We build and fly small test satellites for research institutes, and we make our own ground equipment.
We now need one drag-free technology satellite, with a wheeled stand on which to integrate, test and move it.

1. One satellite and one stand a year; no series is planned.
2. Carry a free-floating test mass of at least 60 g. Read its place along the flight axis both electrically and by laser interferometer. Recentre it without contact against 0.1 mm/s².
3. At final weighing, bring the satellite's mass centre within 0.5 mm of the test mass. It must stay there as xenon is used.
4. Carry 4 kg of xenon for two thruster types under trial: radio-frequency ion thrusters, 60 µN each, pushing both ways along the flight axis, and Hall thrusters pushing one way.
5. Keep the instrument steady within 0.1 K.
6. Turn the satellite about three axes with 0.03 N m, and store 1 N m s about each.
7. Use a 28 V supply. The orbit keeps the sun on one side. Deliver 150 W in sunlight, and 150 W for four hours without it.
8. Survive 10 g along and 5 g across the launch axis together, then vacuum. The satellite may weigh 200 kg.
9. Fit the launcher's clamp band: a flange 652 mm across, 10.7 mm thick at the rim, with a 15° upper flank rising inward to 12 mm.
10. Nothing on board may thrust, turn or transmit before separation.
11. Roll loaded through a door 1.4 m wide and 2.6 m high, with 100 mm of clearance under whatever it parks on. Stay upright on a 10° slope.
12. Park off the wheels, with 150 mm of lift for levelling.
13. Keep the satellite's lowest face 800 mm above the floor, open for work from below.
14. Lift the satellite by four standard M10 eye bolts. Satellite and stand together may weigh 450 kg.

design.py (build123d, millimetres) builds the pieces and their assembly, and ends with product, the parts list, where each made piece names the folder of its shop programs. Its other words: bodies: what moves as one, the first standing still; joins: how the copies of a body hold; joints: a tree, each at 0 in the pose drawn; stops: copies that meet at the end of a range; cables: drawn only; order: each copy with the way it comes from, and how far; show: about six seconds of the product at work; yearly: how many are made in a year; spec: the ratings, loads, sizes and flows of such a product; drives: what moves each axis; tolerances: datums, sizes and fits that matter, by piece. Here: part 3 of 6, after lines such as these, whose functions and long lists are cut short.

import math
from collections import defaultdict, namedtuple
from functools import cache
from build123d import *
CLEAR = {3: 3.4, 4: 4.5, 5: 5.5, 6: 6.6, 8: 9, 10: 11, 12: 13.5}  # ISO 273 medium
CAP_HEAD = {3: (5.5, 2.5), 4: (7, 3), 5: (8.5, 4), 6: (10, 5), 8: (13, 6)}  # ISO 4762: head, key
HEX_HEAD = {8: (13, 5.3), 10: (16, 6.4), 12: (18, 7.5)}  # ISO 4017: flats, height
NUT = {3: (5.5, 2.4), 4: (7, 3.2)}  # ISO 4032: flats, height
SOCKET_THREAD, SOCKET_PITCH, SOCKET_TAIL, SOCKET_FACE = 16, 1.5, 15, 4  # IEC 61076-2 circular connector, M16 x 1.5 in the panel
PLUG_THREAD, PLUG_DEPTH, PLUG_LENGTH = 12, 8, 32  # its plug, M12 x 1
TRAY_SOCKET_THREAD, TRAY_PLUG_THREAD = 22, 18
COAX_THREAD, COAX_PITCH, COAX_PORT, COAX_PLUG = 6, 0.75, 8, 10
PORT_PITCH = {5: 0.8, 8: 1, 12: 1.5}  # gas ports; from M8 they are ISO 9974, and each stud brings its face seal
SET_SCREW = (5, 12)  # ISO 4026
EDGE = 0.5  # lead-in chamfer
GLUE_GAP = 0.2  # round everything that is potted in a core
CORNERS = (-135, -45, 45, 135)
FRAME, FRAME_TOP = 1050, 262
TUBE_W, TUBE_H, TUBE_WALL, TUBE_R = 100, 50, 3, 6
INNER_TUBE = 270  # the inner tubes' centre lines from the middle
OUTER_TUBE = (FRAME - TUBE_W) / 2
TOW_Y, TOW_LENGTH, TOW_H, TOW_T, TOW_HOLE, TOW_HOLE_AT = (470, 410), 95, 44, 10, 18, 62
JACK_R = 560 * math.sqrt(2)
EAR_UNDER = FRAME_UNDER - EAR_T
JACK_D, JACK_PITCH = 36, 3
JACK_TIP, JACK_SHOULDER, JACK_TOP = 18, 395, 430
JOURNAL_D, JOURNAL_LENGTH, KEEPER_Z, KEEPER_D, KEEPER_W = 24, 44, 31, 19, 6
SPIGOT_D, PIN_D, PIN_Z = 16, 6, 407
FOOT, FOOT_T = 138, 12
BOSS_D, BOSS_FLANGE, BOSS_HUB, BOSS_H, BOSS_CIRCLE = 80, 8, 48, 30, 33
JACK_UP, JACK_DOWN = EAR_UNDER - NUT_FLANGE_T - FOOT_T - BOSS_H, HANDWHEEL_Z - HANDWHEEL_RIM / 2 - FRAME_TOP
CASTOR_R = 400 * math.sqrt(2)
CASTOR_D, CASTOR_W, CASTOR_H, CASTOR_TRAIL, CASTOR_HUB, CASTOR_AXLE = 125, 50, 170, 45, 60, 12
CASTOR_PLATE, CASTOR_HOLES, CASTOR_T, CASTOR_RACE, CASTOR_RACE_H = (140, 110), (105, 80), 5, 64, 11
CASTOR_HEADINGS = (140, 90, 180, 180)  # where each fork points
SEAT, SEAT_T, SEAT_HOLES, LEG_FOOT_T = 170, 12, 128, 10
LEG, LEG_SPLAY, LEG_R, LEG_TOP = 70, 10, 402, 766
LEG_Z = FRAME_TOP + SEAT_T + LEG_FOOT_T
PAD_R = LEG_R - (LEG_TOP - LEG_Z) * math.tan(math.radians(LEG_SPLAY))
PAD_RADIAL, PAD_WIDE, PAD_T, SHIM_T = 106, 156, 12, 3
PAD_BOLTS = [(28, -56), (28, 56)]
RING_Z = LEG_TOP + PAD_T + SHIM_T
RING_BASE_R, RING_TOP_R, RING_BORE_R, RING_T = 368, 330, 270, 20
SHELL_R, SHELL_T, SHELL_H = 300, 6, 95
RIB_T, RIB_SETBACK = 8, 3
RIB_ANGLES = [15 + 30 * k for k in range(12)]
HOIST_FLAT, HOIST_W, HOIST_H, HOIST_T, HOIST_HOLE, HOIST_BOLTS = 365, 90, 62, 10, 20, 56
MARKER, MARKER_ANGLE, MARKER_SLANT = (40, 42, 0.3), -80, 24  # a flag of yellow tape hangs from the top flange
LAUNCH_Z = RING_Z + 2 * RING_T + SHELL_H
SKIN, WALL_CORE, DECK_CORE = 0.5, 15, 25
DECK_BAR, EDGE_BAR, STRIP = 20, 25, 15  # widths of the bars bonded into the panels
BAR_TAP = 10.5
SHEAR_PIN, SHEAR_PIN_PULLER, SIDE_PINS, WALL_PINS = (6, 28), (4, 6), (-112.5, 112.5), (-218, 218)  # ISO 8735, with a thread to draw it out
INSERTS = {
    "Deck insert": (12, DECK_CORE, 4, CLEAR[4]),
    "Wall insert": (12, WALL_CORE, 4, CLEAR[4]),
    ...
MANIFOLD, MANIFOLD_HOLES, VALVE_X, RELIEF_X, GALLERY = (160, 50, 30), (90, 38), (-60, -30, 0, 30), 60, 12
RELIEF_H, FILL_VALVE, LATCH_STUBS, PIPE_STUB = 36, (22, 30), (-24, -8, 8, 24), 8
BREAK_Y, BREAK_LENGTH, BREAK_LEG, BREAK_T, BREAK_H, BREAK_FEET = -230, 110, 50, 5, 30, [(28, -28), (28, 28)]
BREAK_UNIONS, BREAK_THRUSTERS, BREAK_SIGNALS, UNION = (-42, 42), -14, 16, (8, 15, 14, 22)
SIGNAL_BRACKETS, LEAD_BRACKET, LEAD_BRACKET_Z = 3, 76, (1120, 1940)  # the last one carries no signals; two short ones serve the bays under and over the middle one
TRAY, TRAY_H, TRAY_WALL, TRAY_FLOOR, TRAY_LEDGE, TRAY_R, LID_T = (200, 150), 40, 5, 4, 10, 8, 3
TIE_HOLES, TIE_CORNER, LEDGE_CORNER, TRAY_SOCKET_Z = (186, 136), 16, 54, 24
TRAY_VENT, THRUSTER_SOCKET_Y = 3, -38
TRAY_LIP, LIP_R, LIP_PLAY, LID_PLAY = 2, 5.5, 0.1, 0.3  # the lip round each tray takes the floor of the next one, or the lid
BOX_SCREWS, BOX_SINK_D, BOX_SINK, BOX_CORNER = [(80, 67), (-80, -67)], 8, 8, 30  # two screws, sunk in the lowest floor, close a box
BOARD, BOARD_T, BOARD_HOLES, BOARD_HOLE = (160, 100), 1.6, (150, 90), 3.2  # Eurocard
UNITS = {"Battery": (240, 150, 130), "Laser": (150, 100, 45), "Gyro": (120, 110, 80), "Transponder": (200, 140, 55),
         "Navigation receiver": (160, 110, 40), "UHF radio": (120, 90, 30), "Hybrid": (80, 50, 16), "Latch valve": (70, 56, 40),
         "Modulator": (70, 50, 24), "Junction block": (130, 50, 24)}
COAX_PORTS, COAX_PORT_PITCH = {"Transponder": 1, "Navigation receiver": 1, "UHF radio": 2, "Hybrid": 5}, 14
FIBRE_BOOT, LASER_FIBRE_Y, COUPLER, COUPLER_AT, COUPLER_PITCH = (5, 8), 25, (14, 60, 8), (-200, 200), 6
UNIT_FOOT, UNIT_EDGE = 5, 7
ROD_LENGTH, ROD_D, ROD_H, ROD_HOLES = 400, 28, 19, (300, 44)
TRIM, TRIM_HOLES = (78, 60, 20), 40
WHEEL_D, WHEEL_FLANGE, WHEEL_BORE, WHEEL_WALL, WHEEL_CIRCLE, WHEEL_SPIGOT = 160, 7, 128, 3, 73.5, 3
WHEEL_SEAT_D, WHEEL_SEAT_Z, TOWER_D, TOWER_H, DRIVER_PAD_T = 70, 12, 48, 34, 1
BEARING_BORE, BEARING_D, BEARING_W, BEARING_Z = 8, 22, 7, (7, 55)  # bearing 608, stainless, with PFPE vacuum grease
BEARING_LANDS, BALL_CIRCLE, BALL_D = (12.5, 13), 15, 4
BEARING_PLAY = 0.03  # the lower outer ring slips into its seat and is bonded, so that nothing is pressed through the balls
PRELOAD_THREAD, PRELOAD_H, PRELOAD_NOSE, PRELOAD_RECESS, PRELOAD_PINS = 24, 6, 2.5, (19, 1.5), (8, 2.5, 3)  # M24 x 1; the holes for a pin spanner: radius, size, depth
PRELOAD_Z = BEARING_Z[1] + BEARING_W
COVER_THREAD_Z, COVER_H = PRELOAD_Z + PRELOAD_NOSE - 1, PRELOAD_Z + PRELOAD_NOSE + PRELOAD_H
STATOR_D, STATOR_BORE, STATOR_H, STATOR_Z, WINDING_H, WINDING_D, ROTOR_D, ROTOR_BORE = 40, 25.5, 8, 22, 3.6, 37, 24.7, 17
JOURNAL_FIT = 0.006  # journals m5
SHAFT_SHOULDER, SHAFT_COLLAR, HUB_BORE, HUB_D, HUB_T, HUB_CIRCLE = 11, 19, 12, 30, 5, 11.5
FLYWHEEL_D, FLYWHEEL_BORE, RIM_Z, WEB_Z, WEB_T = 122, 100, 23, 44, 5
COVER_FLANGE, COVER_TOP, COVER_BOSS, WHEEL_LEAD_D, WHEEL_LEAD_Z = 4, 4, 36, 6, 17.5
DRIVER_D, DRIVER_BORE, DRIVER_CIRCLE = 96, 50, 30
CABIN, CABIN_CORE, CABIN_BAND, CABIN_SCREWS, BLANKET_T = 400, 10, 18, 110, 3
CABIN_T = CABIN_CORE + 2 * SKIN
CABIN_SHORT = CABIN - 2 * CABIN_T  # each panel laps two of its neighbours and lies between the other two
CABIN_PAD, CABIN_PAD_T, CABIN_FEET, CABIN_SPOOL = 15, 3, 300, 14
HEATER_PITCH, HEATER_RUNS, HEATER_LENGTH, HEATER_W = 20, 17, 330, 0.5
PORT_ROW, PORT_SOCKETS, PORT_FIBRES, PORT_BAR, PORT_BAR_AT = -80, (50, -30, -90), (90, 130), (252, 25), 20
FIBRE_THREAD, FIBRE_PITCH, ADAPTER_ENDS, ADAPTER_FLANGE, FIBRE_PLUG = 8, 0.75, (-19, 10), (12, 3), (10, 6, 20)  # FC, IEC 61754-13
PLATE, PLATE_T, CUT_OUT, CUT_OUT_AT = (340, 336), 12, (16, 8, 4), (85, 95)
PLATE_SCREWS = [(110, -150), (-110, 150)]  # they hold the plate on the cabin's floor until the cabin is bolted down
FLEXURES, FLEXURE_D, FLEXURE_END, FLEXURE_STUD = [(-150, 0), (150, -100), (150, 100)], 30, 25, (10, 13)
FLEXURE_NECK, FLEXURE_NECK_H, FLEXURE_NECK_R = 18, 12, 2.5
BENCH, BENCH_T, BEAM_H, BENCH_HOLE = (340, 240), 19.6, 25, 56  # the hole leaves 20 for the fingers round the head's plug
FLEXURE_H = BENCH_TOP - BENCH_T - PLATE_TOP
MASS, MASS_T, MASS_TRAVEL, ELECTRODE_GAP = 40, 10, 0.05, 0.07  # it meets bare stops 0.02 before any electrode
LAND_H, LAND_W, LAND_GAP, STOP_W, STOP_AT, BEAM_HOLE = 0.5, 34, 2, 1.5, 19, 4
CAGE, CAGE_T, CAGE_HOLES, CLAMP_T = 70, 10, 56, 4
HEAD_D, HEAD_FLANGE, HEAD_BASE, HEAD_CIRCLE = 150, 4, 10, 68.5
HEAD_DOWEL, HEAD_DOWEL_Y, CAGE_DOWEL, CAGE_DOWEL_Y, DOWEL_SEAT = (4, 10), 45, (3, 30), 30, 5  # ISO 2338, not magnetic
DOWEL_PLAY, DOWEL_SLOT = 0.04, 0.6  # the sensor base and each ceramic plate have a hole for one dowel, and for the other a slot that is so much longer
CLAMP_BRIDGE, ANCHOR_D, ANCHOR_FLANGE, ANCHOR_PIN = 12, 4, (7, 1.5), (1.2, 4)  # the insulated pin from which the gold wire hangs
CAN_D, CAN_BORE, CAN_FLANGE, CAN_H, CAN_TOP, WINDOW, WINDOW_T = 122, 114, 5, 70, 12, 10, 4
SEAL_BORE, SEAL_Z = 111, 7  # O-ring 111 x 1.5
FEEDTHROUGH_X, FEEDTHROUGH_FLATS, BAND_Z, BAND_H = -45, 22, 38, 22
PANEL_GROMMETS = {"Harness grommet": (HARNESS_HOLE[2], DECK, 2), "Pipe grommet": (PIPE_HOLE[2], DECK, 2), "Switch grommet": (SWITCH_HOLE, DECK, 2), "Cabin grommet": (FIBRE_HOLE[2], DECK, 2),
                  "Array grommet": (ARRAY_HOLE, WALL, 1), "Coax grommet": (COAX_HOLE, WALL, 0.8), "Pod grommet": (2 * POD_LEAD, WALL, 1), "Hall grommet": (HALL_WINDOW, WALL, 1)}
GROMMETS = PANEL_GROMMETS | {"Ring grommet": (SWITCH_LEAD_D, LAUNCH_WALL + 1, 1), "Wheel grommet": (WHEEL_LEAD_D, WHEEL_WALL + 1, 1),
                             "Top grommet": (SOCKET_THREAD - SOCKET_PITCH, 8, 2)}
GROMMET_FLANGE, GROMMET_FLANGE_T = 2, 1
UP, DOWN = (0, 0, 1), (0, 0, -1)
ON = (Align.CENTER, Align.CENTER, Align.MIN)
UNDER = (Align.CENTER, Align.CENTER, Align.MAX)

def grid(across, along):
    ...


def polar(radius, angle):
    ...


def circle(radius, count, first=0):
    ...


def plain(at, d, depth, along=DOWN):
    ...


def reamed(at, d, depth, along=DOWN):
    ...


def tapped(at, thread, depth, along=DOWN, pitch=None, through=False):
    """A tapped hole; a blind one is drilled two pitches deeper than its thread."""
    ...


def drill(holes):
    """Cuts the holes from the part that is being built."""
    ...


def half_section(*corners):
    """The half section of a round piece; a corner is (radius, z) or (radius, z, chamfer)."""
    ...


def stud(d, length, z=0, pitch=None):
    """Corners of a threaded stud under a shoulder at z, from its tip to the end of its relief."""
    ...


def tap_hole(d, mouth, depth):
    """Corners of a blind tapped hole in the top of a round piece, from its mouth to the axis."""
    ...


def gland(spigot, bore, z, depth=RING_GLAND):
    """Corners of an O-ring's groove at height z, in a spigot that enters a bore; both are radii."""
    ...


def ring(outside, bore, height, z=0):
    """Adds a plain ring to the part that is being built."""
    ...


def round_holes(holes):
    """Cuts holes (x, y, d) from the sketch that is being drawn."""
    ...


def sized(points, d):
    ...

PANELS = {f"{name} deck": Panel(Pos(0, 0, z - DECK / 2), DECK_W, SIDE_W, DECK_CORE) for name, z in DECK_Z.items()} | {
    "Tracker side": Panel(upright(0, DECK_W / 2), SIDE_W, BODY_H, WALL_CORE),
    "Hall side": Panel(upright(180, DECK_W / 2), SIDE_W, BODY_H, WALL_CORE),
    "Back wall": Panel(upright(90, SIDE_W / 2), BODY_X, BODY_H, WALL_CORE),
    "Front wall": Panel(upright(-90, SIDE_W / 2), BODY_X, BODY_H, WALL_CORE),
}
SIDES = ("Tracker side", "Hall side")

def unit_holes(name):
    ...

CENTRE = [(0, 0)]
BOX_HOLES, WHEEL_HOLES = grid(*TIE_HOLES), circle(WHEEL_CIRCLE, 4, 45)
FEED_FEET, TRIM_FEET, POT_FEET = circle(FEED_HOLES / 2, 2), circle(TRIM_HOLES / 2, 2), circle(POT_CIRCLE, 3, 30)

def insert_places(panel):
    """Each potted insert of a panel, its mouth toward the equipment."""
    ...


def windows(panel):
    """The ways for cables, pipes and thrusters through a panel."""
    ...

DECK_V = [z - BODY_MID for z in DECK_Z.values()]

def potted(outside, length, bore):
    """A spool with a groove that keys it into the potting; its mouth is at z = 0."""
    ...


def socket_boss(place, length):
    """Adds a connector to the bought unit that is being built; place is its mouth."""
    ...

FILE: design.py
def break_port(y):
    return Plane((BREAK_T, y, BREAK_H), z_dir=(1, 0, 0)).location


def bracket_holes(ports):
    feet = [plain((x, y, BREAK_T), CLEAR[4], BREAK_T) for x, y in BREAK_FEET]
    return feet + [tapped(tuple(break_port(y).position), d, BREAK_T, (-1, 0, 0), pitch, through=True) for y, d, pitch in ports]


def break_bracket_holes():
    return bracket_holes([(y, UNION[0], PORT_PITCH[8]) for y in BREAK_UNIONS] + [(BREAK_THRUSTERS, TRAY_SOCKET_THREAD, SOCKET_PITCH), (BREAK_SIGNALS, SOCKET_THREAD, SOCKET_PITCH)])


def lead_bracket_holes():
    return bracket_holes([(0, SOCKET_THREAD, SOCKET_PITCH)])


def angle_bracket(length, holes):
    with BuildPart() as bracket:
        with BuildSketch(Plane.XZ):
            Polygon((0, 0), (BREAK_LEG, 0), (BREAK_LEG, BREAK_T), (BREAK_T, BREAK_T), (BREAK_T, BREAK_LEG), (0, BREAK_LEG), align=None)
        extrude(amount=length / 2, both=True)
        drill(holes)
    return bracket.part


def make_break_bracket():
    return angle_bracket(BREAK_LENGTH, break_bracket_holes())


def make_lead_bracket():
    return angle_bracket(LEAD_BRACKET, lead_bracket_holes())


# ================================================================ electronics boxes and bought units
def tray_pocket(corners, z):
    """The tray's room at height z, its corners cut off to leave bosses or ledges, by one size on each diagonal."""
    with BuildSketch(Plane.XY.offset(z)) as pocket:
        Rectangle(*(size - 2 * TRAY_WALL for size in TRAY))
        for way, corner in zip((1, -1), corners):
            chamfer([v for v in pocket.vertices() if way * v.X * v.Y > 0], corner)
        fillet(pocket.vertices(), TRAY_R)
    return pocket.sketch


def within_lip(play):
    """The outline inside a tray's lip."""
    return RectangleRounded(*(size - 2 * (TRAY_LIP + play) for size in TRAY), LIP_R - play, mode=Mode.PRIVATE)


TRAY_SOCKET = Plane((TRAY[0] / 2, 0, TRAY_SOCKET_Z), z_dir=(1, 0, 0)).location
THRUSTER_SOCKET = Pos(0, THRUSTER_SOCKET_Y) * TRAY_SOCKET


def tray_holes(*sockets):
    """Those from above, those from below, and those in the walls: for the sockets, and two vents that empty the tray at launch."""
    ties = [plain((x, y, TRAY_H), CLEAR[4], TRAY_H) for x, y in BOX_HOLES + BOX_SCREWS]
    sinks = [plain((x, y, 0), BOX_SINK_D, BOX_SINK, UP) for x, y in BOX_SCREWS]
    board = [tapped((x, y, TRAY_LEDGE), 3, TRAY_LEDGE, through=True) for x, y in grid(*BOARD_HOLES)]
    walls = [tapped(tuple(socket.position), TRAY_SOCKET_THREAD, TRAY_WALL, (-1, 0, 0), SOCKET_PITCH, through=True) for socket in sockets]
    return ties + board, sinks, walls + [plain((-TRAY[0] / 2, y, TRAY_SOCKET_Z), TRAY_VENT, TRAY_WALL, (1, 0, 0)) for y in (-TRAY_H / 2, TRAY_H / 2)]


def tray(*sockets):
    with BuildPart() as case:
        with BuildSketch():
            RectangleRounded(*TRAY, 4)
        extrude(amount=TRAY_H + TRAY_LIP)
        with BuildSketch(Plane.XY.offset(TRAY_H)):
            add(within_lip(0))
        extrude(amount=TRAY_LIP, mode=Mode.SUBTRACT)
        with BuildSketch():
            Rectangle(*TRAY)
            add(within_lip(LIP_PLAY), mode=Mode.SUBTRACT)
        extrude(amount=TRAY_LIP + 2 * LIP_PLAY, mode=Mode.SUBTRACT)
        extrude(tray_pocket((BOX_CORNER, TIE_CORNER), TRAY_LEDGE), TRAY_H, mode=Mode.SUBTRACT)
        extrude(tray_pocket((LEDGE_CORNER, LEDGE_CORNER), TRAY_FLOOR), TRAY_LEDGE - TRAY_FLOOR, mode=Mode.SUBTRACT)
        for holes in tray_holes(*sockets):
            drill(holes)
    return case.part


def make_tray():
    return tray(TRAY_SOCKET)


def make_thruster_tray():
    """The high voltages and the RF leave by a socket of their own."""
    return tray(TRAY_SOCKET, THRUSTER_SOCKET)


def make_lid():
    with BuildPart() as lid:
        with BuildSketch():
            add(within_lip(LID_PLAY))
            round_holes(sized(BOX_HOLES + BOX_SCREWS, CLEAR[4]))
        extrude(amount=LID_T)
    return lid.part


def eurocard():
    with BuildPart() as board:
        with BuildSketch():
            Rectangle(*BOARD)
            round_holes(sized(grid(*BOARD_HOLES), BOARD_HOLE))
        extrude(amount=BOARD_T)
    return board.part


def make_power_board():
    return eurocard()


def make_computer_board():
    return eurocard()


def make_thermal_board():
    return eurocard()


def make_thruster_board():
    return eurocard()


def make_hall_board():
    return eurocard()


def make_phasemeter_board():
    return eurocard()


def make_readout_board():
    return eurocard()


def make_socket(outside=SOCKET_THREAD, inside=PLUG_THREAD):
    r, floor = outside / 2, SOCKET_FACE - PLUG_DEPTH - 1
    with BuildPart() as socket:
        revolve(half_section((0, -SOCKET_TAIL), (r, -SOCKET_TAIL, 1), (r, 0), (r + 2, 0), (r + 2, SOCKET_FACE, EDGE), (inside / 2, SOCKET_FACE), (inside / 2, floor), (0, floor)), Axis.Z)
    return socket.part


def make_plug(d=PLUG_THREAD):
    r = d / 2
    with BuildPart() as plug:
        revolve(half_section((0, -PLUG_DEPTH), (r, -PLUG_DEPTH, EDGE), (r, 0), (r + 2, 0), (r + 2, 10, 1), (r + 1, 10), (r + 1, 22), (r - 1, PLUG_LENGTH), (0, PLUG_LENGTH)), Axis.Z)
    return plug.part


def make_coax_plug():
    r = COAX_THREAD / 2
    with BuildPart() as plug:
        revolve(half_section((r, -5), (r + 1.5, -5, EDGE), (r + 1.5, 3, EDGE), (2, 3), (2, COAX_PLUG), (0, COAX_PLUG), (0, 0), (r, 0)), Axis.Z)
    return plug.part


def unit_socket(name):
    length, _, height = UNITS[name]
    return Pos(0, 0, height + 6) if name == "Modulator" else Plane((length / 2 + 6, 0, height / 2 + 2), z_dir=(1, 0, 0)).location


def coax_ports(name):
    """The tips of a unit's SMA ports: on top of a hybrid, and in a radio's -x end."""
    (length, _, height), count = UNITS[name], COAX_PORTS.get(name, 0)
    row = [COAX_PORT_PITCH * (k - (count - 1) / 2) for k in range(count)]
    return [Pos(u, 0, height + COAX_PORT) if name == "Hybrid" else Plane((-length / 2 - COAX_PORT, u, height / 2 + 2), z_dir=(-1, 0, 0)).location for u in row]


def fibre_ports(name):
    """The tips of the boots that a unit's fibres leave by."""
    length, _, height = UNITS[name]
    ends = {"Laser": [(1, LASER_FIBRE_Y)], "Modulator": [(1, 0), (-1, 0)]}.get(name, [])
    return [Plane((way * (length / 2 + FIBRE_BOOT[1]), y, height / 2 + 2), z_dir=(way, 0, 0)).location for way, y in ends]


def pipe_ports(name):
    return [Pos(x, 0, UNITS[name][2] + PIPE_STUB) for x in LATCH_STUBS if name == "Latch valve"]


def make_unit(name, ribs=0, socket=True):
    """A bought unit in a case with a bolting foot."""
    length, width, height = UNITS[name]
    with BuildPart() as unit:
        with BuildSketch():
            RectangleRounded(length, width, 4)
            round_holes(sized(unit_holes(name), CLEAR[4]))
        extrude(amount=UNIT_FOOT)
        with BuildSketch():
            RectangleRounded(length, width - 4 * UNIT_EDGE, 3)
        extrude(amount=height)
        if ribs:
            with Locations((0, 0, height)), GridLocations(length / (ribs + 1), 0, ribs, 1):
                Box(3, width, 6, mode=Mode.SUBTRACT)
        if socket:
            socket_boss(unit_socket(name), 8)
        for tips, (d, length) in ((coax_ports(name), (COAX_THREAD, COAX_PORT)), (fibre_ports(name), FIBRE_BOOT), (pipe_ports(name), (6, PIPE_STUB))):
            for tip in tips:
                with Locations(tip):
                    Cylinder(d / 2, length, align=UNDER)
    return unit.part


def make_torque_rod():
    with BuildPart() as rod:
        with Locations(Location((0, 0, ROD_H), (0, 90, 0))):
            Cylinder(ROD_D / 2, ROD_LENGTH)
        with GridLocations(ROD_HOLES[0], 0, 2, 1):
            Box(16, ROD_HOLES[1] + 12, UNIT_FOOT, align=ON)
            Box(16, ROD_D + 4, ROD_H + ROD_D / 2 + 2, align=ON)
        drill([plain((x, y, UNIT_FOOT), CLEAR[4], UNIT_FOOT) for x, y in grid(*ROD_HOLES)])
    return rod.part


def trim_mass_holes():
    return [plain((x, y, TRIM[2]), CLEAR[4], TRIM[2]) for x, y in TRIM_FEET]


def make_trim_mass():
    """Shortened or left off at the last weighing, to bring the mass centre onto the test mass."""
    with BuildPart() as mass:
        Box(*TRIM, align=ON)
        drill(trim_mass_holes())
    return mass.part


# ================================================================ reaction wheel
WHEEL_SCREWS, DRIVER_SCREWS, HUB_SCREWS = circle(WHEEL_CIRCLE, 4, 10), circle(DRIVER_CIRCLE, 3, 60), circle(HUB_CIRCLE, 3, 50)


def wheel_base_holes():
    feet = [plain((x, y, WHEEL_FLANGE), CLEAR[4], WHEEL_FLANGE) for x, y in WHEEL_HOLES]
    return feet + [tapped((x, y, WHEEL_FLANGE), 3, WHEEL_FLANGE, through=True) for x, y in WHEEL_SCREWS] + [tapped((x, y, WHEEL_SEAT_Z), 3, 7.5) for x, y in DRIVER_SCREWS]

def make_wheel_base():
    spigot, deck, seat, room = WHEEL_BORE / 2 - 0.03, WHEEL_FLANGE + WHEEL_SPIGOT, STATOR_D / 2 + 0.025, WINDING_D / 2 + 0.8
    low, mouth, race = BEARING_Z[0], BEARING_Z[0] + BEARING_W + 2, (BEARING_D + BEARING_PLAY) / 2
    with BuildPart() as base:
        revolve(half_section((0, 0), (WHEEL_D / 2, 0, EDGE), (WHEEL_D / 2, WHEEL_FLANGE, EDGE), (spigot, WHEEL_FLANGE), (spigot, deck, EDGE), (WHEEL_SEAT_D / 2, deck), (WHEEL_SEAT_D / 2, WHEEL_SEAT_Z),
                             (TOWER_D / 2, WHEEL_SEAT_Z), (TOWER_D / 2, TOWER_H, EDGE), (seat, TOWER_H, EDGE), (seat, STATOR_Z), (room, STATOR_Z), (room, mouth),
                             (race, mouth, EDGE), (race, low), (BEARING_D / 2 - 2, low), (BEARING_D / 2 - 2, low - 3), (0, low - 3)), Axis.Z)
        drill(wheel_base_holes())
    return base.part


def wheel_cover_holes():
    top = WHEEL_FLANGE + COVER_FLANGE
    lead = plain((WHEEL_BORE / 2 + WHEEL_WALL, 0, WHEEL_LEAD_Z), WHEEL_LEAD_D, WHEEL_WALL + 1, (-1, 0, 0))
    return [lead] + [plain((x, y, top), CLEAR[d], COVER_FLANGE) for d, spots in ((4, WHEEL_HOLES), (3, WHEEL_SCREWS)) for x, y in spots]


def make_wheel_cover():
    bore, wall, roof = WHEEL_BORE / 2, WHEEL_BORE / 2 + WHEEL_WALL, BEARING_Z[1]
    flange, seat, screw = WHEEL_FLANGE + COVER_FLANGE, BEARING_D / 2 + 0.01, PRELOAD_THREAD / 2
    with BuildPart() as cover:
        revolve(half_section((bore, WHEEL_FLANGE, 0.6), (WHEEL_D / 2, WHEEL_FLANGE, EDGE), (WHEEL_D / 2, flange, EDGE), (wall, flange), (wall, roof + COVER_TOP, 3), (COVER_BOSS / 2, roof + COVER_TOP),
                             (COVER_BOSS / 2, COVER_H, 2), (screw, COVER_H), (screw, COVER_THREAD_Z), (screw - 0.5, COVER_THREAD_Z), (screw - 0.5, PRELOAD_Z),
                             (seat, PRELOAD_Z), (seat, roof, EDGE), (bore, roof)), Axis.Z)
        drill(wheel_cover_holes())
    return cover.part


def preload_screw_holes():
    radius, d, depth = PRELOAD_PINS
    return [plain((x, y, PRELOAD_NOSE + PRELOAD_H), d, depth) for x, y in circle(radius, 2)]


def make_preload_screw():
    """Its rim bears on the upper outer ring alone; it is set by the bearings' drag, and locked with adhesive."""
    (recess, depth), nose, r, top = PRELOAD_RECESS, BEARING_D / 2 - 0.1, PRELOAD_THREAD / 2, PRELOAD_NOSE + PRELOAD_H
    with BuildPart() as screw:
        revolve(half_section((0, depth), (recess / 2, depth), (recess / 2, 0), (nose, 0, 0.3), (nose, PRELOAD_NOSE), (r, PRELOAD_NOSE, 0.7), (r, top, 0.7), (0, top)), Axis.Z)
        drill(preload_screw_holes())
    return screw.part


def wheel_shaft_holes():
    return [tapped((x, y, WEB_Z), 3, HUB_T, through=True) for x, y in HUB_SCREWS]


def wheel_shaft(stock):
    """With so much stock on its journals."""
    journal, shoulder, rotor, pilot = (BEARING_BORE + JOURNAL_FIT) / 2 + stock, SHAFT_SHOULDER / 2, ROTOR_BORE / 2 - 0.025, HUB_BORE / 2 - 0.015
    (low, high), seat, collar, flange, web = BEARING_Z, STATOR_Z - 2, STATOR_Z + STATOR_H + 2, WEB_Z - HUB_T, WEB_Z + WEB_T
    with BuildPart() as shaft:
        revolve(half_section((0, low), (journal, low, EDGE + stock), (journal, low + BEARING_W), (shoulder, low + BEARING_W), (shoulder, seat), (rotor, seat, EDGE), (rotor, collar),
                             (SHAFT_COLLAR / 2, collar), (SHAFT_COLLAR / 2, flange), (HUB_D / 2, flange, 0.3), (HUB_D / 2, WEB_Z, 0.3), (pilot, WEB_Z), (pilot, web - EDGE), (shoulder, web),
                             (shoulder, high), (journal, high), (journal, high + BEARING_W, EDGE + stock), (0, high + BEARING_W)), Axis.Z)
        drill(wheel_shaft_holes())
    return shaft.part


def make_wheel_shaft():
    return wheel_shaft(0)


def flywheel_holes():
    return [plain((x, y, WEB_Z + WEB_T), CLEAR[3], WEB_T) for x, y in HUB_SCREWS]


def make_flywheel():
    # The dimples that balance it on its shaft are left out
    web = WEB_Z + WEB_T
    with BuildPart() as wheel:
        revolve(half_section((HUB_BORE / 2, WEB_Z, EDGE), (FLYWHEEL_BORE / 2, WEB_Z), (FLYWHEEL_BORE / 2, RIM_Z, EDGE), (FLYWHEEL_D / 2, RIM_Z, 1), (FLYWHEEL_D / 2, web, 1),
                             (HUB_BORE / 2, web)), Axis.Z)
        drill(flywheel_holes())
    return wheel.part


def driver_pad_holes():
    return [plain((x, y, DRIVER_PAD_T), CLEAR[3], DRIVER_PAD_T) for x, y in DRIVER_SCREWS]


def make_driver_pad():
    """Keeps the board's tracks and vias off the whole seat."""
    with BuildPart() as pad:
        ring(WHEEL_SEAT_D + 1, TOWER_D + EDGE, DRIVER_PAD_T)
        drill(driver_pad_holes())
    return pad.part


def make_driver_board():
    with BuildPart() as board:
        with BuildSketch():
            Circle(DRIVER_D / 2)
            round_holes([(0, 0, DRIVER_BORE)] + sized(DRIVER_SCREWS, BOARD_HOLE))
        extrude(amount=BOARD_T)
    return board.part


def make_motor_stack():
    with BuildPart() as stack:
        ring(STATOR_D, STATOR_BORE, STATOR_H)
        with PolarLocations(STATOR_BORE / 2, 12):
            Box(2.4, 1.2, STATOR_H, align=ON, mode=Mode.SUBTRACT)
    return stack.part


def make_motor_windings():
    inner = STATOR_BORE + 2.6
    with BuildPart() as windings:
        for z in (-WINDING_H, STATOR_H):
            ring(WINDING_D, inner, WINDING_H, z)
        with Locations((0, 0, -WINDING_H), (0, 0, STATOR_H + WINDING_H)), PolarLocations((WINDING_D + inner) / 4, 12):
            Box(7, 0.8, 1.5 * WINDING_H, mode=Mode.SUBTRACT)
    return windings.part


def make_motor_rotor():
    with BuildPart() as rotor:
        ring(ROTOR_D, ROTOR_BORE, STATOR_H + 4, -2)
        with Locations((0, 0, STATOR_H / 2)), PolarLocations(ROTOR_D / 2, 14):
            Box(4, 0.5, STATOR_H + 4, mode=Mode.SUBTRACT)
    return rotor.part


# ================================================================ instrument cabin and payload
CABIN_LAPS = grid(CABIN - CABIN_T, 2 * CABIN_SCREWS)
CABIN_CORE_SIZE = (CABIN - 2 * CABIN_BAND, CABIN_SHORT - 2 * CABIN_BAND)


def cabin_layer(size, thickness, holes, round_bar=0):
    """With a window that lies so far round the port bar."""
    with BuildPart() as layer:
        with BuildSketch():
            Rectangle(*size)
            round_holes(holes)
            if round_bar:
                with Locations((PORT_ROW, PORT_BAR_AT)):
                    Rectangle(*(side + 2 * round_bar for side in PORT_BAR), rotation=90, mode=Mode.SUBTRACT)
        extrude(amount=thickness)
    return layer.part


def floor_holes(d):
    return sized(grid(CABIN_FEET, CABIN_FEET), d)


def make_cabin_skin():
    return cabin_layer((CABIN, CABIN_SHORT), SKIN, sized(CABIN_LAPS, CLEAR[4]))


def make_cabin_floor_skin():
    return cabin_layer((CABIN, CABIN_SHORT), SKIN, sized(CABIN_LAPS, CLEAR[4]) + floor_holes(CLEAR[6]) + sized(PLATE_SCREWS, CLEAR[6]))


def make_cabin_core(floor=False):
    potting = CABIN_SPOOL + 2 * GLUE_GAP
    return cabin_layer([size - 2 * GLUE_GAP for size in CABIN_CORE_SIZE], CABIN_CORE, floor_holes(potting) + sized(PLATE_SCREWS, potting) if floor else [])


CABIN_PORTS = [(v, SOCKET_THREAD, SOCKET_PITCH) for v in PORT_SOCKETS] + [(v, FIBRE_THREAD, FIBRE_PITCH) for v in PORT_FIBRES]


def make_cabin_port_skin():
    return cabin_layer((CABIN, CABIN_SHORT), SKIN, sized(CABIN_LAPS, CLEAR[4]) + [(PORT_ROW, v, d + 1) for v, d, _ in CABIN_PORTS])


def make_cabin_port_core():
    return cabin_layer([size - 2 * GLUE_GAP for size in CABIN_CORE_SIZE], CABIN_CORE, [], GLUE_GAP)


def port_bar_holes():
    return [tapped((v - PORT_BAR_AT, 0, CABIN_CORE), d, CABIN_CORE, pitch=pitch, through=True) for v, d, pitch in CABIN_PORTS]


def make_port_bar():
    with BuildPart() as bar:
        Box(*PORT_BAR, CABIN_CORE, align=ON)
        drill(port_bar_holes())
    return bar.part


def make_fibre_adapter():
    (inner, outer), (flats, height) = ADAPTER_ENDS, ADAPTER_FLANGE
    with BuildPart() as adapter:
        with BuildSketch():
            RegularPolygon(flats / 2, 6, major_radius=False)
        extrude(amount=height)
        revolve(half_section((0, inner), (FIBRE_THREAD / 2, inner, EDGE), (FIBRE_THREAD / 2, outer, EDGE), (0, outer)), Axis.Z)
    return adapter.part


def make_fibre_plug():
    r, (d, nut, boot) = FIBRE_THREAD / 2, FIBRE_PLUG
    with BuildPart() as plug:
        revolve(half_section((r, -nut), (d / 2, -nut, 0.3), (d / 2, nut / 2, EDGE), (3, nut / 2), (2, boot), (0, boot), (0, 0), (r, 0)), Axis.Z)
    return plug.part


def cabin_frame_holes():
    laps = [plain((x, y, CABIN_CORE), CLEAR[4], CABIN_CORE) for x, y in CABIN_LAPS]
    return laps + [tapped((x, y, CABIN_CORE / 2), 4, BAR_TAP, (0, -math.copysign(1, y), 0)) for x, y in grid(2 * CABIN_SCREWS, CABIN_SHORT)]


def make_cabin_frame():
    with BuildPart() as frame:
        with BuildSketch():
            Rectangle(CABIN, CABIN_SHORT)
            Rectangle(*CABIN_CORE_SIZE, mode=Mode.SUBTRACT)
        extrude(amount=CABIN_CORE)
        drill(cabin_frame_holes())
    return frame.part


def make_cabin_spool():
    return potted(CABIN_SPOOL, CABIN_CORE, CLEAR[6])


def make_cabin_insert():
    return potted(CABIN_SPOOL, CABIN_CORE, 6)


def make_blanket():
    return cabin_layer((CABIN - 2 * CABIN_T, CABIN_SHORT), BLANKET_T, [])


def make_floor_blanket():
    return cabin_layer((CABIN - 2 * CABIN_T, CABIN_SHORT), BLANKET_T, floor_holes(1.5 * CABIN_PAD))


def make_port_blanket():
    return cabin_layer((CABIN - 2 * CABIN_T, CABIN_SHORT), BLANKET_T, [], 1)


def make_heater():
    """One conductor that runs to and fro over the panel."""
    with BuildPart() as heater:
        with BuildSketch():
            with GridLocations(0, HEATER_PITCH, 1, HEATER_RUNS):
                Rectangle(HEATER_LENGTH, HEATER_W)
            for k in range(HEATER_RUNS - 1):
                with Locations(((-1) ** k * HEATER_LENGTH / 2, (k + 1 - HEATER_RUNS / 2) * HEATER_PITCH)):
                    Rectangle(HEATER_W, HEATER_PITCH + HEATER_W)
        extrude(amount=HEATER_W)
    return heater.part


def insulating_pad_holes():
    return [plain((0, 0, CABIN_PAD_T), CLEAR[6], CABIN_PAD_T)]


def make_insulating_pad():
    with BuildPart() as pad:
        Box(CABIN_PAD, CABIN_PAD, CABIN_PAD_T, align=ON)
        drill(insulating_pad_holes())
    return pad.part


SENSOR_BOX = Pos(-10, -10) * Rot(0, 0, 90)
MODULATORS = [Pos(120, 0) * Rot(0, 0, 90), Pos(-130, -90) * Rot(0, 0, 90)]
CABIN_JUNCTION = Pos(72, 140)
THERMISTORS = [(-80, -70), (80, 70)]


def instrument_plate_holes():
    mounted = [(SENSOR_BOX, BOX_HOLES), (CABIN_JUNCTION, unit_holes("Junction block")), *((place, unit_holes("Modulator")) for place in MODULATORS)]
    units = [tuple((place * Pos(x, y)).position)[:2] for place, spots in mounted for x, y in spots]
    taps = [tapped((x, y, PLATE_T), d, PLATE_T, through=True) for d, spots in ((4, units), (6, grid(CABIN_FEET, CABIN_FEET))) for x, y in spots]
    taps += [tapped((x, y, PLATE_T), FLEXURE_STUD[0], PLATE_T, pitch=1, through=True) for x, y in FLEXURES]
    return taps + [plain((x, y, PLATE_T), CLEAR[6], PLATE_T) for x, y in PLATE_SCREWS]


def make_instrument_plate():
    with BuildPart() as plate:
        with BuildSketch():
            RectangleRounded(*PLATE, 10)
        extrude(amount=PLATE_T)
        drill(instrument_plate_holes())
    return plate.part


def flexure_holes():
    """Takes a tommy bar."""
    return [plain((0, FLEXURE_D / 2, FLEXURE_END / 2), 6, FLEXURE_D, (0, -1, 0))]


FLEXURE_NECKS = (FLEXURE_END + FLEXURE_NECK_H / 2, FLEXURE_H - FLEXURE_END - FLEXURE_NECK_H / 2)


def flexure(necks):
    """A post with two rounded necks, which keeps the plate's strain out of the bench."""
    r, (d, length) = FLEXURE_D / 2, FLEXURE_STUD
    with BuildPart() as post:
        revolve(half_section((0, -length), *stud(d, length, pitch=1), (r, 0, EDGE), (r, FLEXURE_H, EDGE), *tap_hole(8, FLEXURE_H, 17)), Axis.Z)
        for z in necks:
            with BuildSketch(Plane.XZ), Locations((FLEXURE_NECK / 2, z)):
                RectangleRounded(FLEXURE_D, FLEXURE_NECK_H, FLEXURE_NECK_R, align=(Align.MIN, Align.CENTER))
            revolve(axis=Axis.Z, mode=Mode.SUBTRACT)
        drill(flexure_holes())
    return post.part


def make_flexure():
    return flexure(FLEXURE_NECKS)


HEAD_SCREWS, CAGE_SCREWS = circle(HEAD_CIRCLE, 6, 30), grid(CAGE_HOLES, CAGE_HOLES)
HEAD_DOWELS, CAGE_DOWELS = circle(HEAD_DOWEL_Y, 2, 90), circle(CAGE_DOWEL_Y, 2, 90)


def optical_bench_holes():
    screws = [plain((x, y, BENCH_T), CLEAR[8], BENCH_T) for x, y in FLEXURES] + [tapped((x, y, BENCH_T), 4, 12.5) for x, y in HEAD_SCREWS]
    return screws + [reamed((x, y, BENCH_T), HEAD_DOWEL[0], DOWEL_SEAT + 1) for x, y in HEAD_DOWELS]


def make_optical_bench():
    """Ground flat on both faces; each optic is aligned on a jig while its bond sets."""
    with BuildPart() as bench:
        with BuildSketch():
            RectangleRounded(*BENCH, 12)
            round_holes([(FEEDTHROUGH_X, 0, BENCH_HOLE)])
        extrude(amount=BENCH_T)
        drill(optical_bench_holes())
    return bench.part


def sensor_base_holes():
    screws = [plain((x, y, HEAD_FLANGE), CLEAR[4], HEAD_FLANGE) for x, y in HEAD_SCREWS] + [tapped((x, y, HEAD_BASE), 3, 6.7) for x, y in CAGE_SCREWS]
    dowels = [reamed((*HEAD_DOWELS[0], 0), HEAD_DOWEL[0], DOWEL_SEAT + 1, UP)] + [reamed((x, y, HEAD_BASE), CAGE_DOWEL[0], DOWEL_SEAT + 1) for x, y in CAGE_DOWELS]
    return screws + dowels + [tapped((FEEDTHROUGH_X, 0, 0), SOCKET_THREAD, HEAD_BASE, UP, SOCKET_PITCH, through=True)]


def make_sensor_base():
    spigot = CAN_BORE / 2 - 0.05
    with BuildPart() as base:
        revolve(half_section((0, 0), (HEAD_D / 2, 0, EDGE), (HEAD_D / 2, HEAD_FLANGE, 0.3), (spigot, HEAD_FLANGE), *gland(spigot, CAN_BORE / 2, SEAL_Z),
                             (spigot, HEAD_BASE, EDGE), (0, HEAD_BASE)), Axis.Z)
        with BuildSketch(), Locations(HEAD_DOWELS[1]):
            SlotCenterToCenter(DOWEL_SLOT, HEAD_DOWEL[0] + DOWEL_PLAY, rotation=90)
        extrude(amount=DOWEL_SEAT + 1, mode=Mode.SUBTRACT)
        drill(sensor_base_holes())
    return base.part


def sensor_can_holes():
    feet = [plain((x, y, HEAD_FLANGE + CAN_FLANGE), CLEAR[4], CAN_FLANGE) for x, y in HEAD_SCREWS]
    return feet + [plain((CAN_D / 2, 0, BEAM_H), WINDOW + 0.1, (CAN_D - CAN_BORE) / 2 + 1, (-1, 0, 0)),
                   tapped((0, 0, CAN_H), GALLERY, CAN_TOP, pitch=PORT_PITCH[GALLERY], through=True)]


def make_sensor_can():
    flange, roof = HEAD_FLANGE + CAN_FLANGE, CAN_H - CAN_TOP
    with BuildPart() as can:
        revolve(half_section((CAN_BORE / 2, HEAD_FLANGE, 1), (HEAD_D / 2, HEAD_FLANGE, 0.3), (HEAD_D / 2, flange, EDGE), (CAN_D / 2, flange), (CAN_D / 2, CAN_H, 2), (0, CAN_H), (0, roof), (CAN_BORE / 2, roof)), Axis.Z)
        drill(sensor_can_holes())
    return can.part


CAGE_WINDOW, CAGE_RING_T = MASS + 2 * (ELECTRODE_GAP + LAND_H), MASS_T + 2 * ELECTRODE_GAP
LAND_HALF, LAND_AT = (LAND_W - LAND_GAP) / 2, (LAND_W + LAND_GAP) / 4
STOP_H = LAND_H + ELECTRODE_GAP - MASS_TRAVEL


def cage_outline():
    RectangleRounded(CAGE, CAGE, 4)
    d = CAGE_DOWEL[0] + DOWEL_PLAY
    round_holes(sized(CAGE_SCREWS, CLEAR[3]) + sized(CAGE_DOWELS[:1], d))
    with Locations(CAGE_DOWELS[1]):
        SlotCenterToCenter(DOWEL_SLOT, d, rotation=90, mode=Mode.SUBTRACT)


def make_electrode_plate():
    """Bare ceramic with three gilded lands, each with its own track to a pad on the -x edge, and four bare stops; the gold wire passes through its middle."""
    floor = CAGE_T - LAND_H
    with BuildPart() as plate:
        with BuildSketch():
            cage_outline()
        extrude(amount=CAGE_T)
        with Locations((0, 0, floor)):
            Box(CAGE_WINDOW, CAGE_WINDOW, LAND_H, align=ON, mode=Mode.SUBTRACT)
        with BuildSketch(Plane.XY.offset(floor)):
            with Locations((-LAND_AT, 0)):
                Rectangle(LAND_HALF, LAND_W)
            with Locations((LAND_AT, -LAND_AT), (LAND_AT, LAND_AT)):
                Rectangle(LAND_HALF, LAND_HALF)
        extrude(amount=LAND_H)
        with Locations((0, 0, floor)), GridLocations(2 * STOP_AT, 2 * STOP_AT, 2, 2):
            Box(STOP_W, STOP_W, STOP_H, align=ON)
        Hole(0.8)
    return plate.part


def make_electrode_ring():
    """Bare ceramic with one gilded land on each x wall and two on each y wall, each with its own track to a pad on the -x edge, and eight bare stops.

    The laser beam comes in along x; the far land has the same hole, so that the pair is balanced."""
    wall, outward = CAGE_WINDOW / 2, (Align.MAX, Align.CENTER)
    with BuildPart() as cage:
        with BuildSketch():
            cage_outline()
            Rectangle(CAGE_WINDOW, CAGE_WINDOW, mode=Mode.SUBTRACT)
        extrude(amount=CAGE_RING_T)
        with BuildSketch(Plane.XY.offset(CAGE_RING_T / 2)):
            with PolarLocations(wall, 2):
                Rectangle(LAND_H, LAND_W, align=outward)
            with PolarLocations(wall, 2, 90), Locations((0, -LAND_AT), (0, LAND_AT)):
                Rectangle(LAND_H, LAND_HALF, align=outward)
            with PolarLocations(wall, 4), Locations((0, -STOP_AT), (0, STOP_AT)):
                Rectangle(STOP_H, STOP_W, align=outward)
        extrude(amount=MASS_T / 2 - LAND_H, both=True)
        drill([plain((CAGE / 2, 0, CAGE_RING_T / 2), BEAM_HOLE, CAGE, (-1, 0, 0))])
    return cage.part


def make_cage_clamp():
    """Its bridge carries the anchor of the gold wire."""
    with BuildPart() as clamp:
        with BuildSketch() as plate:
            RectangleRounded(CAGE, CAGE, 4)
            Circle(MASS / 2, mode=Mode.SUBTRACT)
            Rectangle(MASS, CLAMP_BRIDGE)
            fillet([v for v in plate.vertices() if abs(v.Y) < CLAMP_BRIDGE], 2)
            round_holes(sized(CAGE_SCREWS, CLEAR[3]) + [(0, 0, ANCHOR_D + GLUE_GAP)])
        extrude(amount=CLAMP_T)
    return clamp.part


def make_wire_anchor():
    """A gilded tube in a ceramic bush; the gold wire is drawn up through it, left a little slack, and bonded in it."""
    (flange, flange_t), (pin, top), low = ANCHOR_FLANGE, ANCHOR_PIN, GLUE_GAP - CLAMP_T
    with BuildPart() as anchor:
        revolve(half_section((pin / 6, low), (ANCHOR_D / 2, low, 0.3), (ANCHOR_D / 2, 0), (flange / 2, 0), (flange / 2, flange_t), (pin / 2, flange_t), (pin / 2, top), (pin / 6, top)), Axis.Z)
    return anchor.part


def make_feedthrough():
    socket = make_socket()
    with BuildPart() as feedthrough:
        with BuildSketch():
            RegularPolygon(FEEDTHROUGH_FLATS / 2, 6, major_radius=False)
            Circle(SOCKET_THREAD / 2, mode=Mode.SUBTRACT)
        extrude(amount=SOCKET_FACE)
        add(socket)
    return feedthrough.part


def make_test_mass():
    with BuildPart() as mass:
        Box(MASS, MASS, MASS_T, align=ON)
    return mass.part


def make_viewport():
    with BuildPart() as port:
        Cylinder(WINDOW / 2, WINDOW_T, align=UNDER)
    return port.part


def make_sensor_blanket():
    with BuildPart() as blanket:
        ring(CAN_D + 1 + 2 * BLANKET_T, CAN_D + 1, BAND_H)
    return blanket.part


def make_optic(length, width):
    """A collimator or detector: a pedestal with a barrel at the height of the beam."""
    with BuildPart() as optic:
        Box(length - 4, width, BEAM_H + 7, align=ON)
        with Locations(Location((0, 0, BEAM_H), (0, 90, 0))):
            Cylinder(5, length)
    return optic.part


# ================================================================ standard parts
def key_socket(flats, top, depth):
    with BuildSketch(Plane.XY.offset(top)) as key:
        RegularPolygon(flats / 2, 6, major_radius=False)
    extrude(key.sketch, -depth, mode=Mode.SUBTRACT)


def make_cap_screw(d, length):
    head, key = CAP_HEAD[d]
    with BuildPart() as screw:
        revolve(half_section((0, -length), (d / 2, -length, d / 10), (d / 2, 0), (head / 2, 0), (head / 2, d, d / 10), (0, d)), Axis.Z)
        key_socket(key, d, 0.55 * d)
    return screw.part


def make_button_screw(d, length):
    with BuildPart() as screw:
        revolve(half_section((0, -length), (d / 2, -length, d / 10), (d / 2, 0), (0.95 * d, 0), (0.86 * d, 0.22 * d), (0.39 * d, 0.55 * d), (0, 0.55 * d)), Axis.Z)
        key_socket(0.625 * d, 0.55 * d, 0.33 * d)
    return screw.part


def make_hex_bolt(d, length):
    flats, height = HEX_HEAD[d]
    with BuildPart() as bolt:
        with BuildSketch():
            RegularPolygon(flats / 2, 6, major_radius=False)
        extrude(amount=height)
        revolve(half_section((0, -length), (d / 2, -length, 0.6), (d / 2, 0), (0, 0)), Axis.Z)
    return bolt.part


def make_set_screw(d, length):
    with BuildPart() as screw:
        revolve(half_section((0, -length), (d / 2, -length, d / 10), (d / 2, 0), (0, 0)), Axis.Z)
        key_socket(d / 2, 0, 0.6 * d)
    return screw.part


def make_dowel(d, length):
    with BuildPart() as pin:
        revolve(half_section((0, 0), (d / 2, 0, d / 10), (d / 2, length, d / 10), (0, length)), Axis.Z)
    return pin.part


def make_shear_pin():
    (d, length), (puller, depth) = SHEAR_PIN, SHEAR_PIN_PULLER
    with BuildPart() as pin:
        revolve(half_section((0, -length), (d / 2, -length, d / 10), (d / 2, 0, 0.3), *tap_hole(puller, 0, depth)), Axis.Z)
    return pin.part


def make_nut(d):
    flats, height = NUT[d]
    with BuildPart() as nut:
        with BuildSketch():
            RegularPolygon(flats / 2, 6, major_radius=False)
        extrude(amount=height)
        Hole(d / 2)
    return nut.part


def make_grommet(name):
    hole, length, wall = GROMMETS[name]
    r, rim = (hole - GLUE_GAP) / 2, hole / 2 + GROMMET_FLANGE
    with BuildPart() as grommet:
        revolve(half_section((r - wall, -length), (r, -length, 0.3), (r, 0), (rim, 0), (rim, GROMMET_FLANGE_T), (r - wall, GROMMET_FLANGE_T, 0.3)), Axis.Z)
    return grommet.part


def make_o_ring(bore, cord):
    with BuildPart() as seal:
        Torus((bore + cord) / 2, cord / 2)
    return seal.part


def make_bearing_inner_ring():
    with BuildPart() as inner:
        ring(BEARING_LANDS[0], BEARING_BORE, BEARING_W)
        with Locations((0, 0, BEARING_W / 2)):
            Torus(BALL_CIRCLE / 2, BALL_D / 2 + BEARING_PLAY, mode=Mode.SUBTRACT)
    return inner.part


def make_bearing_outer_ring():
    with BuildPart() as outer:
        ring(BEARING_D, BEARING_LANDS[1], BEARING_W)
        with Locations((0, 0, BEARING_W / 2)):
            Torus(BALL_CIRCLE / 2, BALL_D / 2)
    return outer.part


# ================================================================ putting it together
PLACES, JOINS, ORDER, BODIES, JOINTS, DRIVES, STOPS, CABLES, COVERS = defaultdict(list), [], [], {"frame": []}, [], [], [], [], []
HERE, FLIP = Location(), Rot(180, 0, 0)
EAST, WEST, NORTH, SOUTH = (1, 0, 0), (-1, 0, 0), (0, 1, 0), (0, -1, 0)
WHITE_LEAD, RED_LEAD, BROWN_LEAD, BLACK_LEAD = "white plastic", "red plastic", "#b0784a plastic", "black plastic"


def point(place, x=0, y=0, z=0):
    return [round(v, 3) for v in (place * Pos(x, y, z)).position]


def heading(place, way=UP):
    return [round(v, 4) + 0 for v in (place * Pos(*way)).position - place.position]


def at(spots, z=0):
    return [Pos(x, y, z) for x, y in spots]


class Group:
    """Pieces that are put together on a bench, step by step; places and ways are in the group's own frame."""

    def __init__(self, name, frame=HERE):
        self.name, self.frame, self.steps = name, frame, []

    def lay(self, piece, place):
        PLACES[piece].append(self.frame * place)
        return f"{piece}-{len(PLACES[piece])}"

    def step(self, copies, way, travel):
        self.steps.append({"put": list(copies), "from": heading(self.frame, way), "travel": travel})

    def fit(self, piece, *places, way=UP, travel=60, join=None, to=()):
        """Puts copies in, all from one way, and joins each to those named."""
        copies = [self.lay(piece, place) for place in places]
        self.step(copies, way, travel)
        JOINS.extend([copy, other, join] for copy in copies for other in to)
        return copies

    def screw(self, piece, place, spots=CENTRE, z=0, travel=30, **joined):
        """Puts copies in along the z axis of a place."""
        return self.fit(piece, *(place * spot for spot in at(spots, z)), way=heading(place), travel=travel, **joined)

    def take(self, group, way=UP, travel=150):
        ORDER.append({"group": group.name, "steps": group.steps})
        self.step(["@" + group.name], way, travel)

    def tuck(self, piece, place, spots, z, lift, aside):
        """Puts each copy in from the side, then down the z axis of a place; aside gives the way for a spot."""
        for spot in spots:
            self.steps.append({"put": [self.lay(piece, place * Pos(*spot, z))], "path": [heading(self.frame * place, (0, 0, lift)), heading(self.frame * place, aside(*spot))]})

    def inside(self, place):
        """A place of the product, seen from this group."""
        return self.frame.inverse() * place


def hinge(name, on, copies, place, way=UP):
    BODIES[name] = copies
    JOINTS.append({"name": name, "type": "hinge", "on": on, "moves": name, "at": point(place), "axis": heading(place, way)})


def base_frame():
    """MIG-welded, then painted."""
    frame, level = Group("base frame"), FRAME_TOP - TUBE_H / 2
    outer = []
    for turn in (0, 90, 180, 270):
        outer += frame.fit("Outer tube", Rot(0, 0, turn) * Pos(0, OUTER_TUBE, level), join="weld", to=outer[-1:] + outer[:turn // 270])
    long = frame.fit("Long tube", *at(circle(INNER_TUBE, 2, 90), level), join="weld", to=outer[1::2])
    frame.fit("Cross tube", *(spot * Rot(0, 0, 90) for spot in at(circle(INNER_TUBE, 2), level)), join="weld", to=long)
    for side, way in enumerate((1, -1)):
        frame.fit("Stub tube", *(Pos(x, way * (INNER_TUBE + OUTER_TUBE) / 2, level) * Rot(0, 0, 90) for x in (-INNER_TUBE, INNER_TUBE)), join="weld", to=[long[side], outer[2 * side]])
    frame.fit("Tow lug", *(Pos(FRAME / 2, way * y + TOW_T / 2, level) * Rot(90, 0, 0) for way in (-1, 1) for y in TOW_Y), way=EAST, join="weld", to=outer[3:])
    ears = []
    for corner in CORNERS:
        turn, (x, y) = Rot(0, 0, corner), polar(1, corner)
        frame.fit("Leg seat", turn * Pos(LEG_R, 0, FRAME_TOP), join="weld", to=[long[y < 0]])
        tubes = [outer[2 * (y < 0)], outer[1 + 2 * (x > 0)], long[y < 0]]
        ear = frame.fit("Jack ear", turn * Pos(JACK_R, 0, EAR_UNDER), way=DOWN, join="weld", to=tubes)
        frame.fit("Castor pad", turn * Pos(CASTOR_R, 0, CASTOR_H), way=DOWN, join="weld", to=ear)
        ears.append((ear[0], tubes[0]))
    return frame, ears


def jack(trolley, number, corner, ear, tube):
    """Screwed down, it lifts the stand off its castors; screwed up, it lets the stand roll."""
    axis = Rot(0, 0, corner) * Pos(JACK_R, 0, 0) * Rot(0, 0, -corner)
    nut = trolley.fit("Jack nut", axis * Pos(0, 0, EAR_UNDER), way=DOWN, join="press", to=[ear])
    spindle = Group(f"jack spindle {number}", axis)
    turning = spindle.fit("Jack screw", Pos(0, 0, JACK_TIP)) + spindle.fit("Handwheel", Pos(0, 0, JACK_SHOULDER))
    turning += spindle.fit("Spring pin", Pos(0, 0, PIN_Z) * Rot(90, 0, 0), way=NORTH, travel=45, join="press", to=turning)
    trolley.take(spindle, UP, 260)
    foot = Group(f"jack foot {number}", axis)
    standing = foot.fit("Foot plate", HERE) + foot.fit("Foot boss", Pos(0, 0, FOOT_T)) + foot.screw("Foot screw", HERE, circle(BOSS_CIRCLE, 3, 30), FOOT_T + BOSS_FLANGE)
    trolley.take(foot, DOWN, 50)
    standing += trolley.screw("Keeper screw", axis * Pos(0, KEEPER_D / 2 + SET_SCREW[1] + 0.5, KEEPER_Z) * Rot(-90, 0, 0))
    name, degrees = f"jack {number}", 360 / JACK_PITCH
    BODIES[name] = turning
    JOINTS.append({"name": name, "type": "screw", "on": "frame", "moves": name, "at": point(axis), "axis": UP, "pitch": JACK_PITCH, "range": [-JACK_DOWN * degrees, JACK_UP * degrees]})
    hinge(f"foot {number}", name, standing, axis)
    STOPS.append({"joint": name, "at": JACK_UP * degrees, "between": [standing[1], nut[0]]})
    STOPS.append({"joint": name, "at": -JACK_DOWN * degrees, "between": [turning[1], tube]})


def castor(trolley, number, corner, course):
    seat = Rot(0, 0, corner) * Pos(CASTOR_R, 0, CASTOR_H)
    swivel = seat * Rot(0, 0, course - corner)
    axle = swivel * Pos(-CASTOR_TRAIL, 0, CASTOR_D / 2 - CASTOR_H) * Rot(-90, 0, 0)
    parts = [trolley.lay("Castor plate", seat), trolley.lay("Castor fork", swivel), trolley.lay("Castor wheel", axle), trolley.lay("Castor tyre", axle)]
    trolley.step(parts, DOWN, 60)
    trolley.tuck("Castor bolt", seat * FLIP, grid(*CASTOR_HOLES), CASTOR_T, 16.5, lambda x, y: (4 * x, 4 * y, 0))
    hinge(f"swivel {number}", "frame", parts[1:2], swivel)
    hinge(f"castor {number}", f"swivel {number}", parts[2:], axle)


def stand_ring():
    """MIG-welded, then painted."""
    weldment = Group("stand ring", Pos(0, 0, RING_Z))
    base = weldment.fit("Ring base", HERE)
    shell = weldment.fit("Ring shell", Pos(0, 0, RING_T), join="weld", to=base)
    top = weldment.fit("Ring top", Pos(0, 0, RING_T + SHELL_H), join="weld", to=shell)
    for angle in RIB_ANGLES:
        weldment.fit("Ring rib", Rot(0, 0, angle) * Pos(SHELL_R, RIB_T / 2, RING_T) * Rot(90, 0, 0), way=(*polar(1, angle), 0), travel=80, join="weld", to=base + shell + top)
    return weldment


def trolley():
    stand = Group("trolley")
    frame, ears = base_frame()
    stand.take(frame)
    for number, (corner, ear, course) in enumerate(zip(CORNERS, ears, CASTOR_HEADINGS), 1):
        castor(stand, number, corner, course)
        jack(stand, number, corner, *ear)
        leg = Group(f"leg {number}", Rot(0, 0, corner))
        foot = leg.fit("Leg foot", Pos(LEG_R, 0, LEG_Z - LEG_FOOT_T))
        tube = leg.fit("Leg", Pos(LEG_R, 0, LEG_Z) * Rot(0, -LEG_SPLAY, 0), join="weld", to=foot)
        leg.fit("Leg pad", Pos(PAD_R, 0, LEG_TOP), join="weld", to=tube)
        stand.take(leg)
        stand.tuck("Leg bolt", leg.frame * Pos(LEG_R, 0), grid(SEAT_HOLES, SEAT_HOLES), LEG_Z, 40, lambda x, y: (0, 2 * y, 0))
        stand.fit("Leg shim", leg.frame * Pos(PAD_R, 0, LEG_TOP + PAD_T))
    stand.take(stand_ring())
    stand.fit("Marker tape", Rot(0, 0, MARKER_ANGLE) * Pos(0, 0, LAUNCH_Z), way=(*polar(1, MARKER_ANGLE), 0), join="glue", to=["Ring top-1"])
    for corner in CORNERS:
        stand.screw("Ring bolt", Rot(0, 0, corner) * Pos(PAD_R, 0), PAD_BOLTS, RING_Z + RING_T, 40)
    for turn in (0, 180):
        flat = Rot(0, 0, turn) * Plane((HOIST_FLAT, 0, RING_Z + RING_T / 2), x_dir=NORTH, z_dir=EAST).location
        stand.screw("Hoist lug", flat)
        stand.screw("Hoist screw", flat, circle(HOIST_BOLTS / 2, 2), HOIST_T)
    return stand

def panel_bars(panel):
    """Each bar of a panel with its place; bars that follow each other in one entry don't touch."""
    _, width, height, _ = PANELS[panel]
    both = lambda place: [Pos(0, 0, SKIN) * Rot(0, 0, turn) * place for turn in (0, 180)]
    if panel == "Base deck":
        middle = Pos(0, 0, SKIN + DECK_CORE / 2)
        return [("Deck frame", [Pos(0, 0, SKIN)]), ("Corner core", [middle * Rot(0, 0, turn) * side for turn in (0, 180) for side in (HERE, FLIP)])]
    if "deck" in panel:
        return [("Hoist bar" if panel == "Top deck" else "Deck side bar", both(Pos((width - DECK_BAR) / 2, 0) * Rot(0, 0, -90))), ("Deck wall bar", both(Pos(0, (height - DECK_BAR) / 2)))]
    kind, post = "Side" if panel in SIDES else "Wall", Pos((width - EDGE_BAR) / 2, 0) * Rot(0, 0, 90) * Pos(0, 0, WALL_CORE) * FLIP
    return [(f"{kind} post", [Pos(0, 0, SKIN) * post, Pos(0, 0, SKIN + WALL_CORE) * Rot(0, 180, 0) * post]), (f"{kind} rail", both(Pos(0, DECK_V[-1]))),
            (f"{kind} strip", at([(0, v) for v in DECK_V[1:-1]], SKIN))]


def sandwich(panel):
    """Bonded flat with film adhesive; gives the group, its outer skin and its bars."""
    group, core = Group(panel.lower(), PANELS[panel].frame), PANELS[panel].core
    inner = group.fit(f"{panel} skin", HERE)
    honeycomb = group.fit(f"{panel} core", Pos(0, 0, SKIN), join="glue", to=inner)
    bars = [copy for bar, places in panel_bars(panel) for copy in group.fit(bar, *places, join="glue", to=inner)]
    for kind in INSERTS:
        if places := [group.inside(place) for name, place in insert_places(panel) if name == kind]:
            group.fit(kind, *places, join="glue", to=honeycomb)
    outer = group.fit(f"{panel} skin", Pos(0, 0, SKIN + core))
    JOINS.extend([copy, outer[0], "glue"] for copy in honeycomb + bars)
    for kind, (hole, _, _) in PANEL_GROMMETS.items():
        if spots := [(u, v) for u, v, d in windows(panel) if d == hole]:
            group.fit(kind, *(spot * FLIP for spot in at(spots)), way=DOWN, join="glue", to=honeycomb)
    return group, outer, bars


def plug(group, mouth, piece="Plug"):
    """Screws a plug into the socket at that place; gives the place where its cable leaves."""
    group.screw(piece, mouth, travel=12)
    return group.frame * mouth * Pos(0, 0, {"Coax plug": COAX_PLUG, "Fibre plug": FIBRE_PLUG[2]}.get(piece, PLUG_LENGTH))


def cable(d, finish, *corners, bend=None, body="frame"):
    """A cable that runs straight from corner to corner, and bends with three times its diameter or more."""
    corners, bend = [Vector(*c) for c in corners], bend or 3.2 * d
    ways = [(b - a).normalized() for a, b in zip(corners, corners[1:])]
    points = [(corners[0], ways[0])]
    for corner, before, after in zip(corners[1:], ways, ways[1:]):
        reach = bend * math.tan(math.radians(before.get_angle(after)) / 2)
        points += [(corner - before * reach, before), (corner + after * reach, after)]
    points.append((corners[-1], ways[-1]))
    CABLES.append({"d": d, "finish": finish, "through": [[body, [round(v, 2) for v in p], [round(v, 3) for v in way]] for p, way in points]})


def bolt_down(group, mounted, unit, screw="Unit screw", foot=UNIT_FOOT):
    """Sets a piece or a group on its inserts and screws it fast; gives its place in the group."""
    place = group.inside(mounted.place)
    group.take(unit, heading(place), 100) if isinstance(unit, Group) else group.screw(unit, place)
    group.screw(screw, place, mounted.holes, foot, 100 if foot > TRAY_H else 40)
    return place


def bought_unit(group, mounted, name):
    return plug(group, bolt_down(group, mounted, name) * unit_socket(name), "Power plug" if name == "Battery" else "Plug")
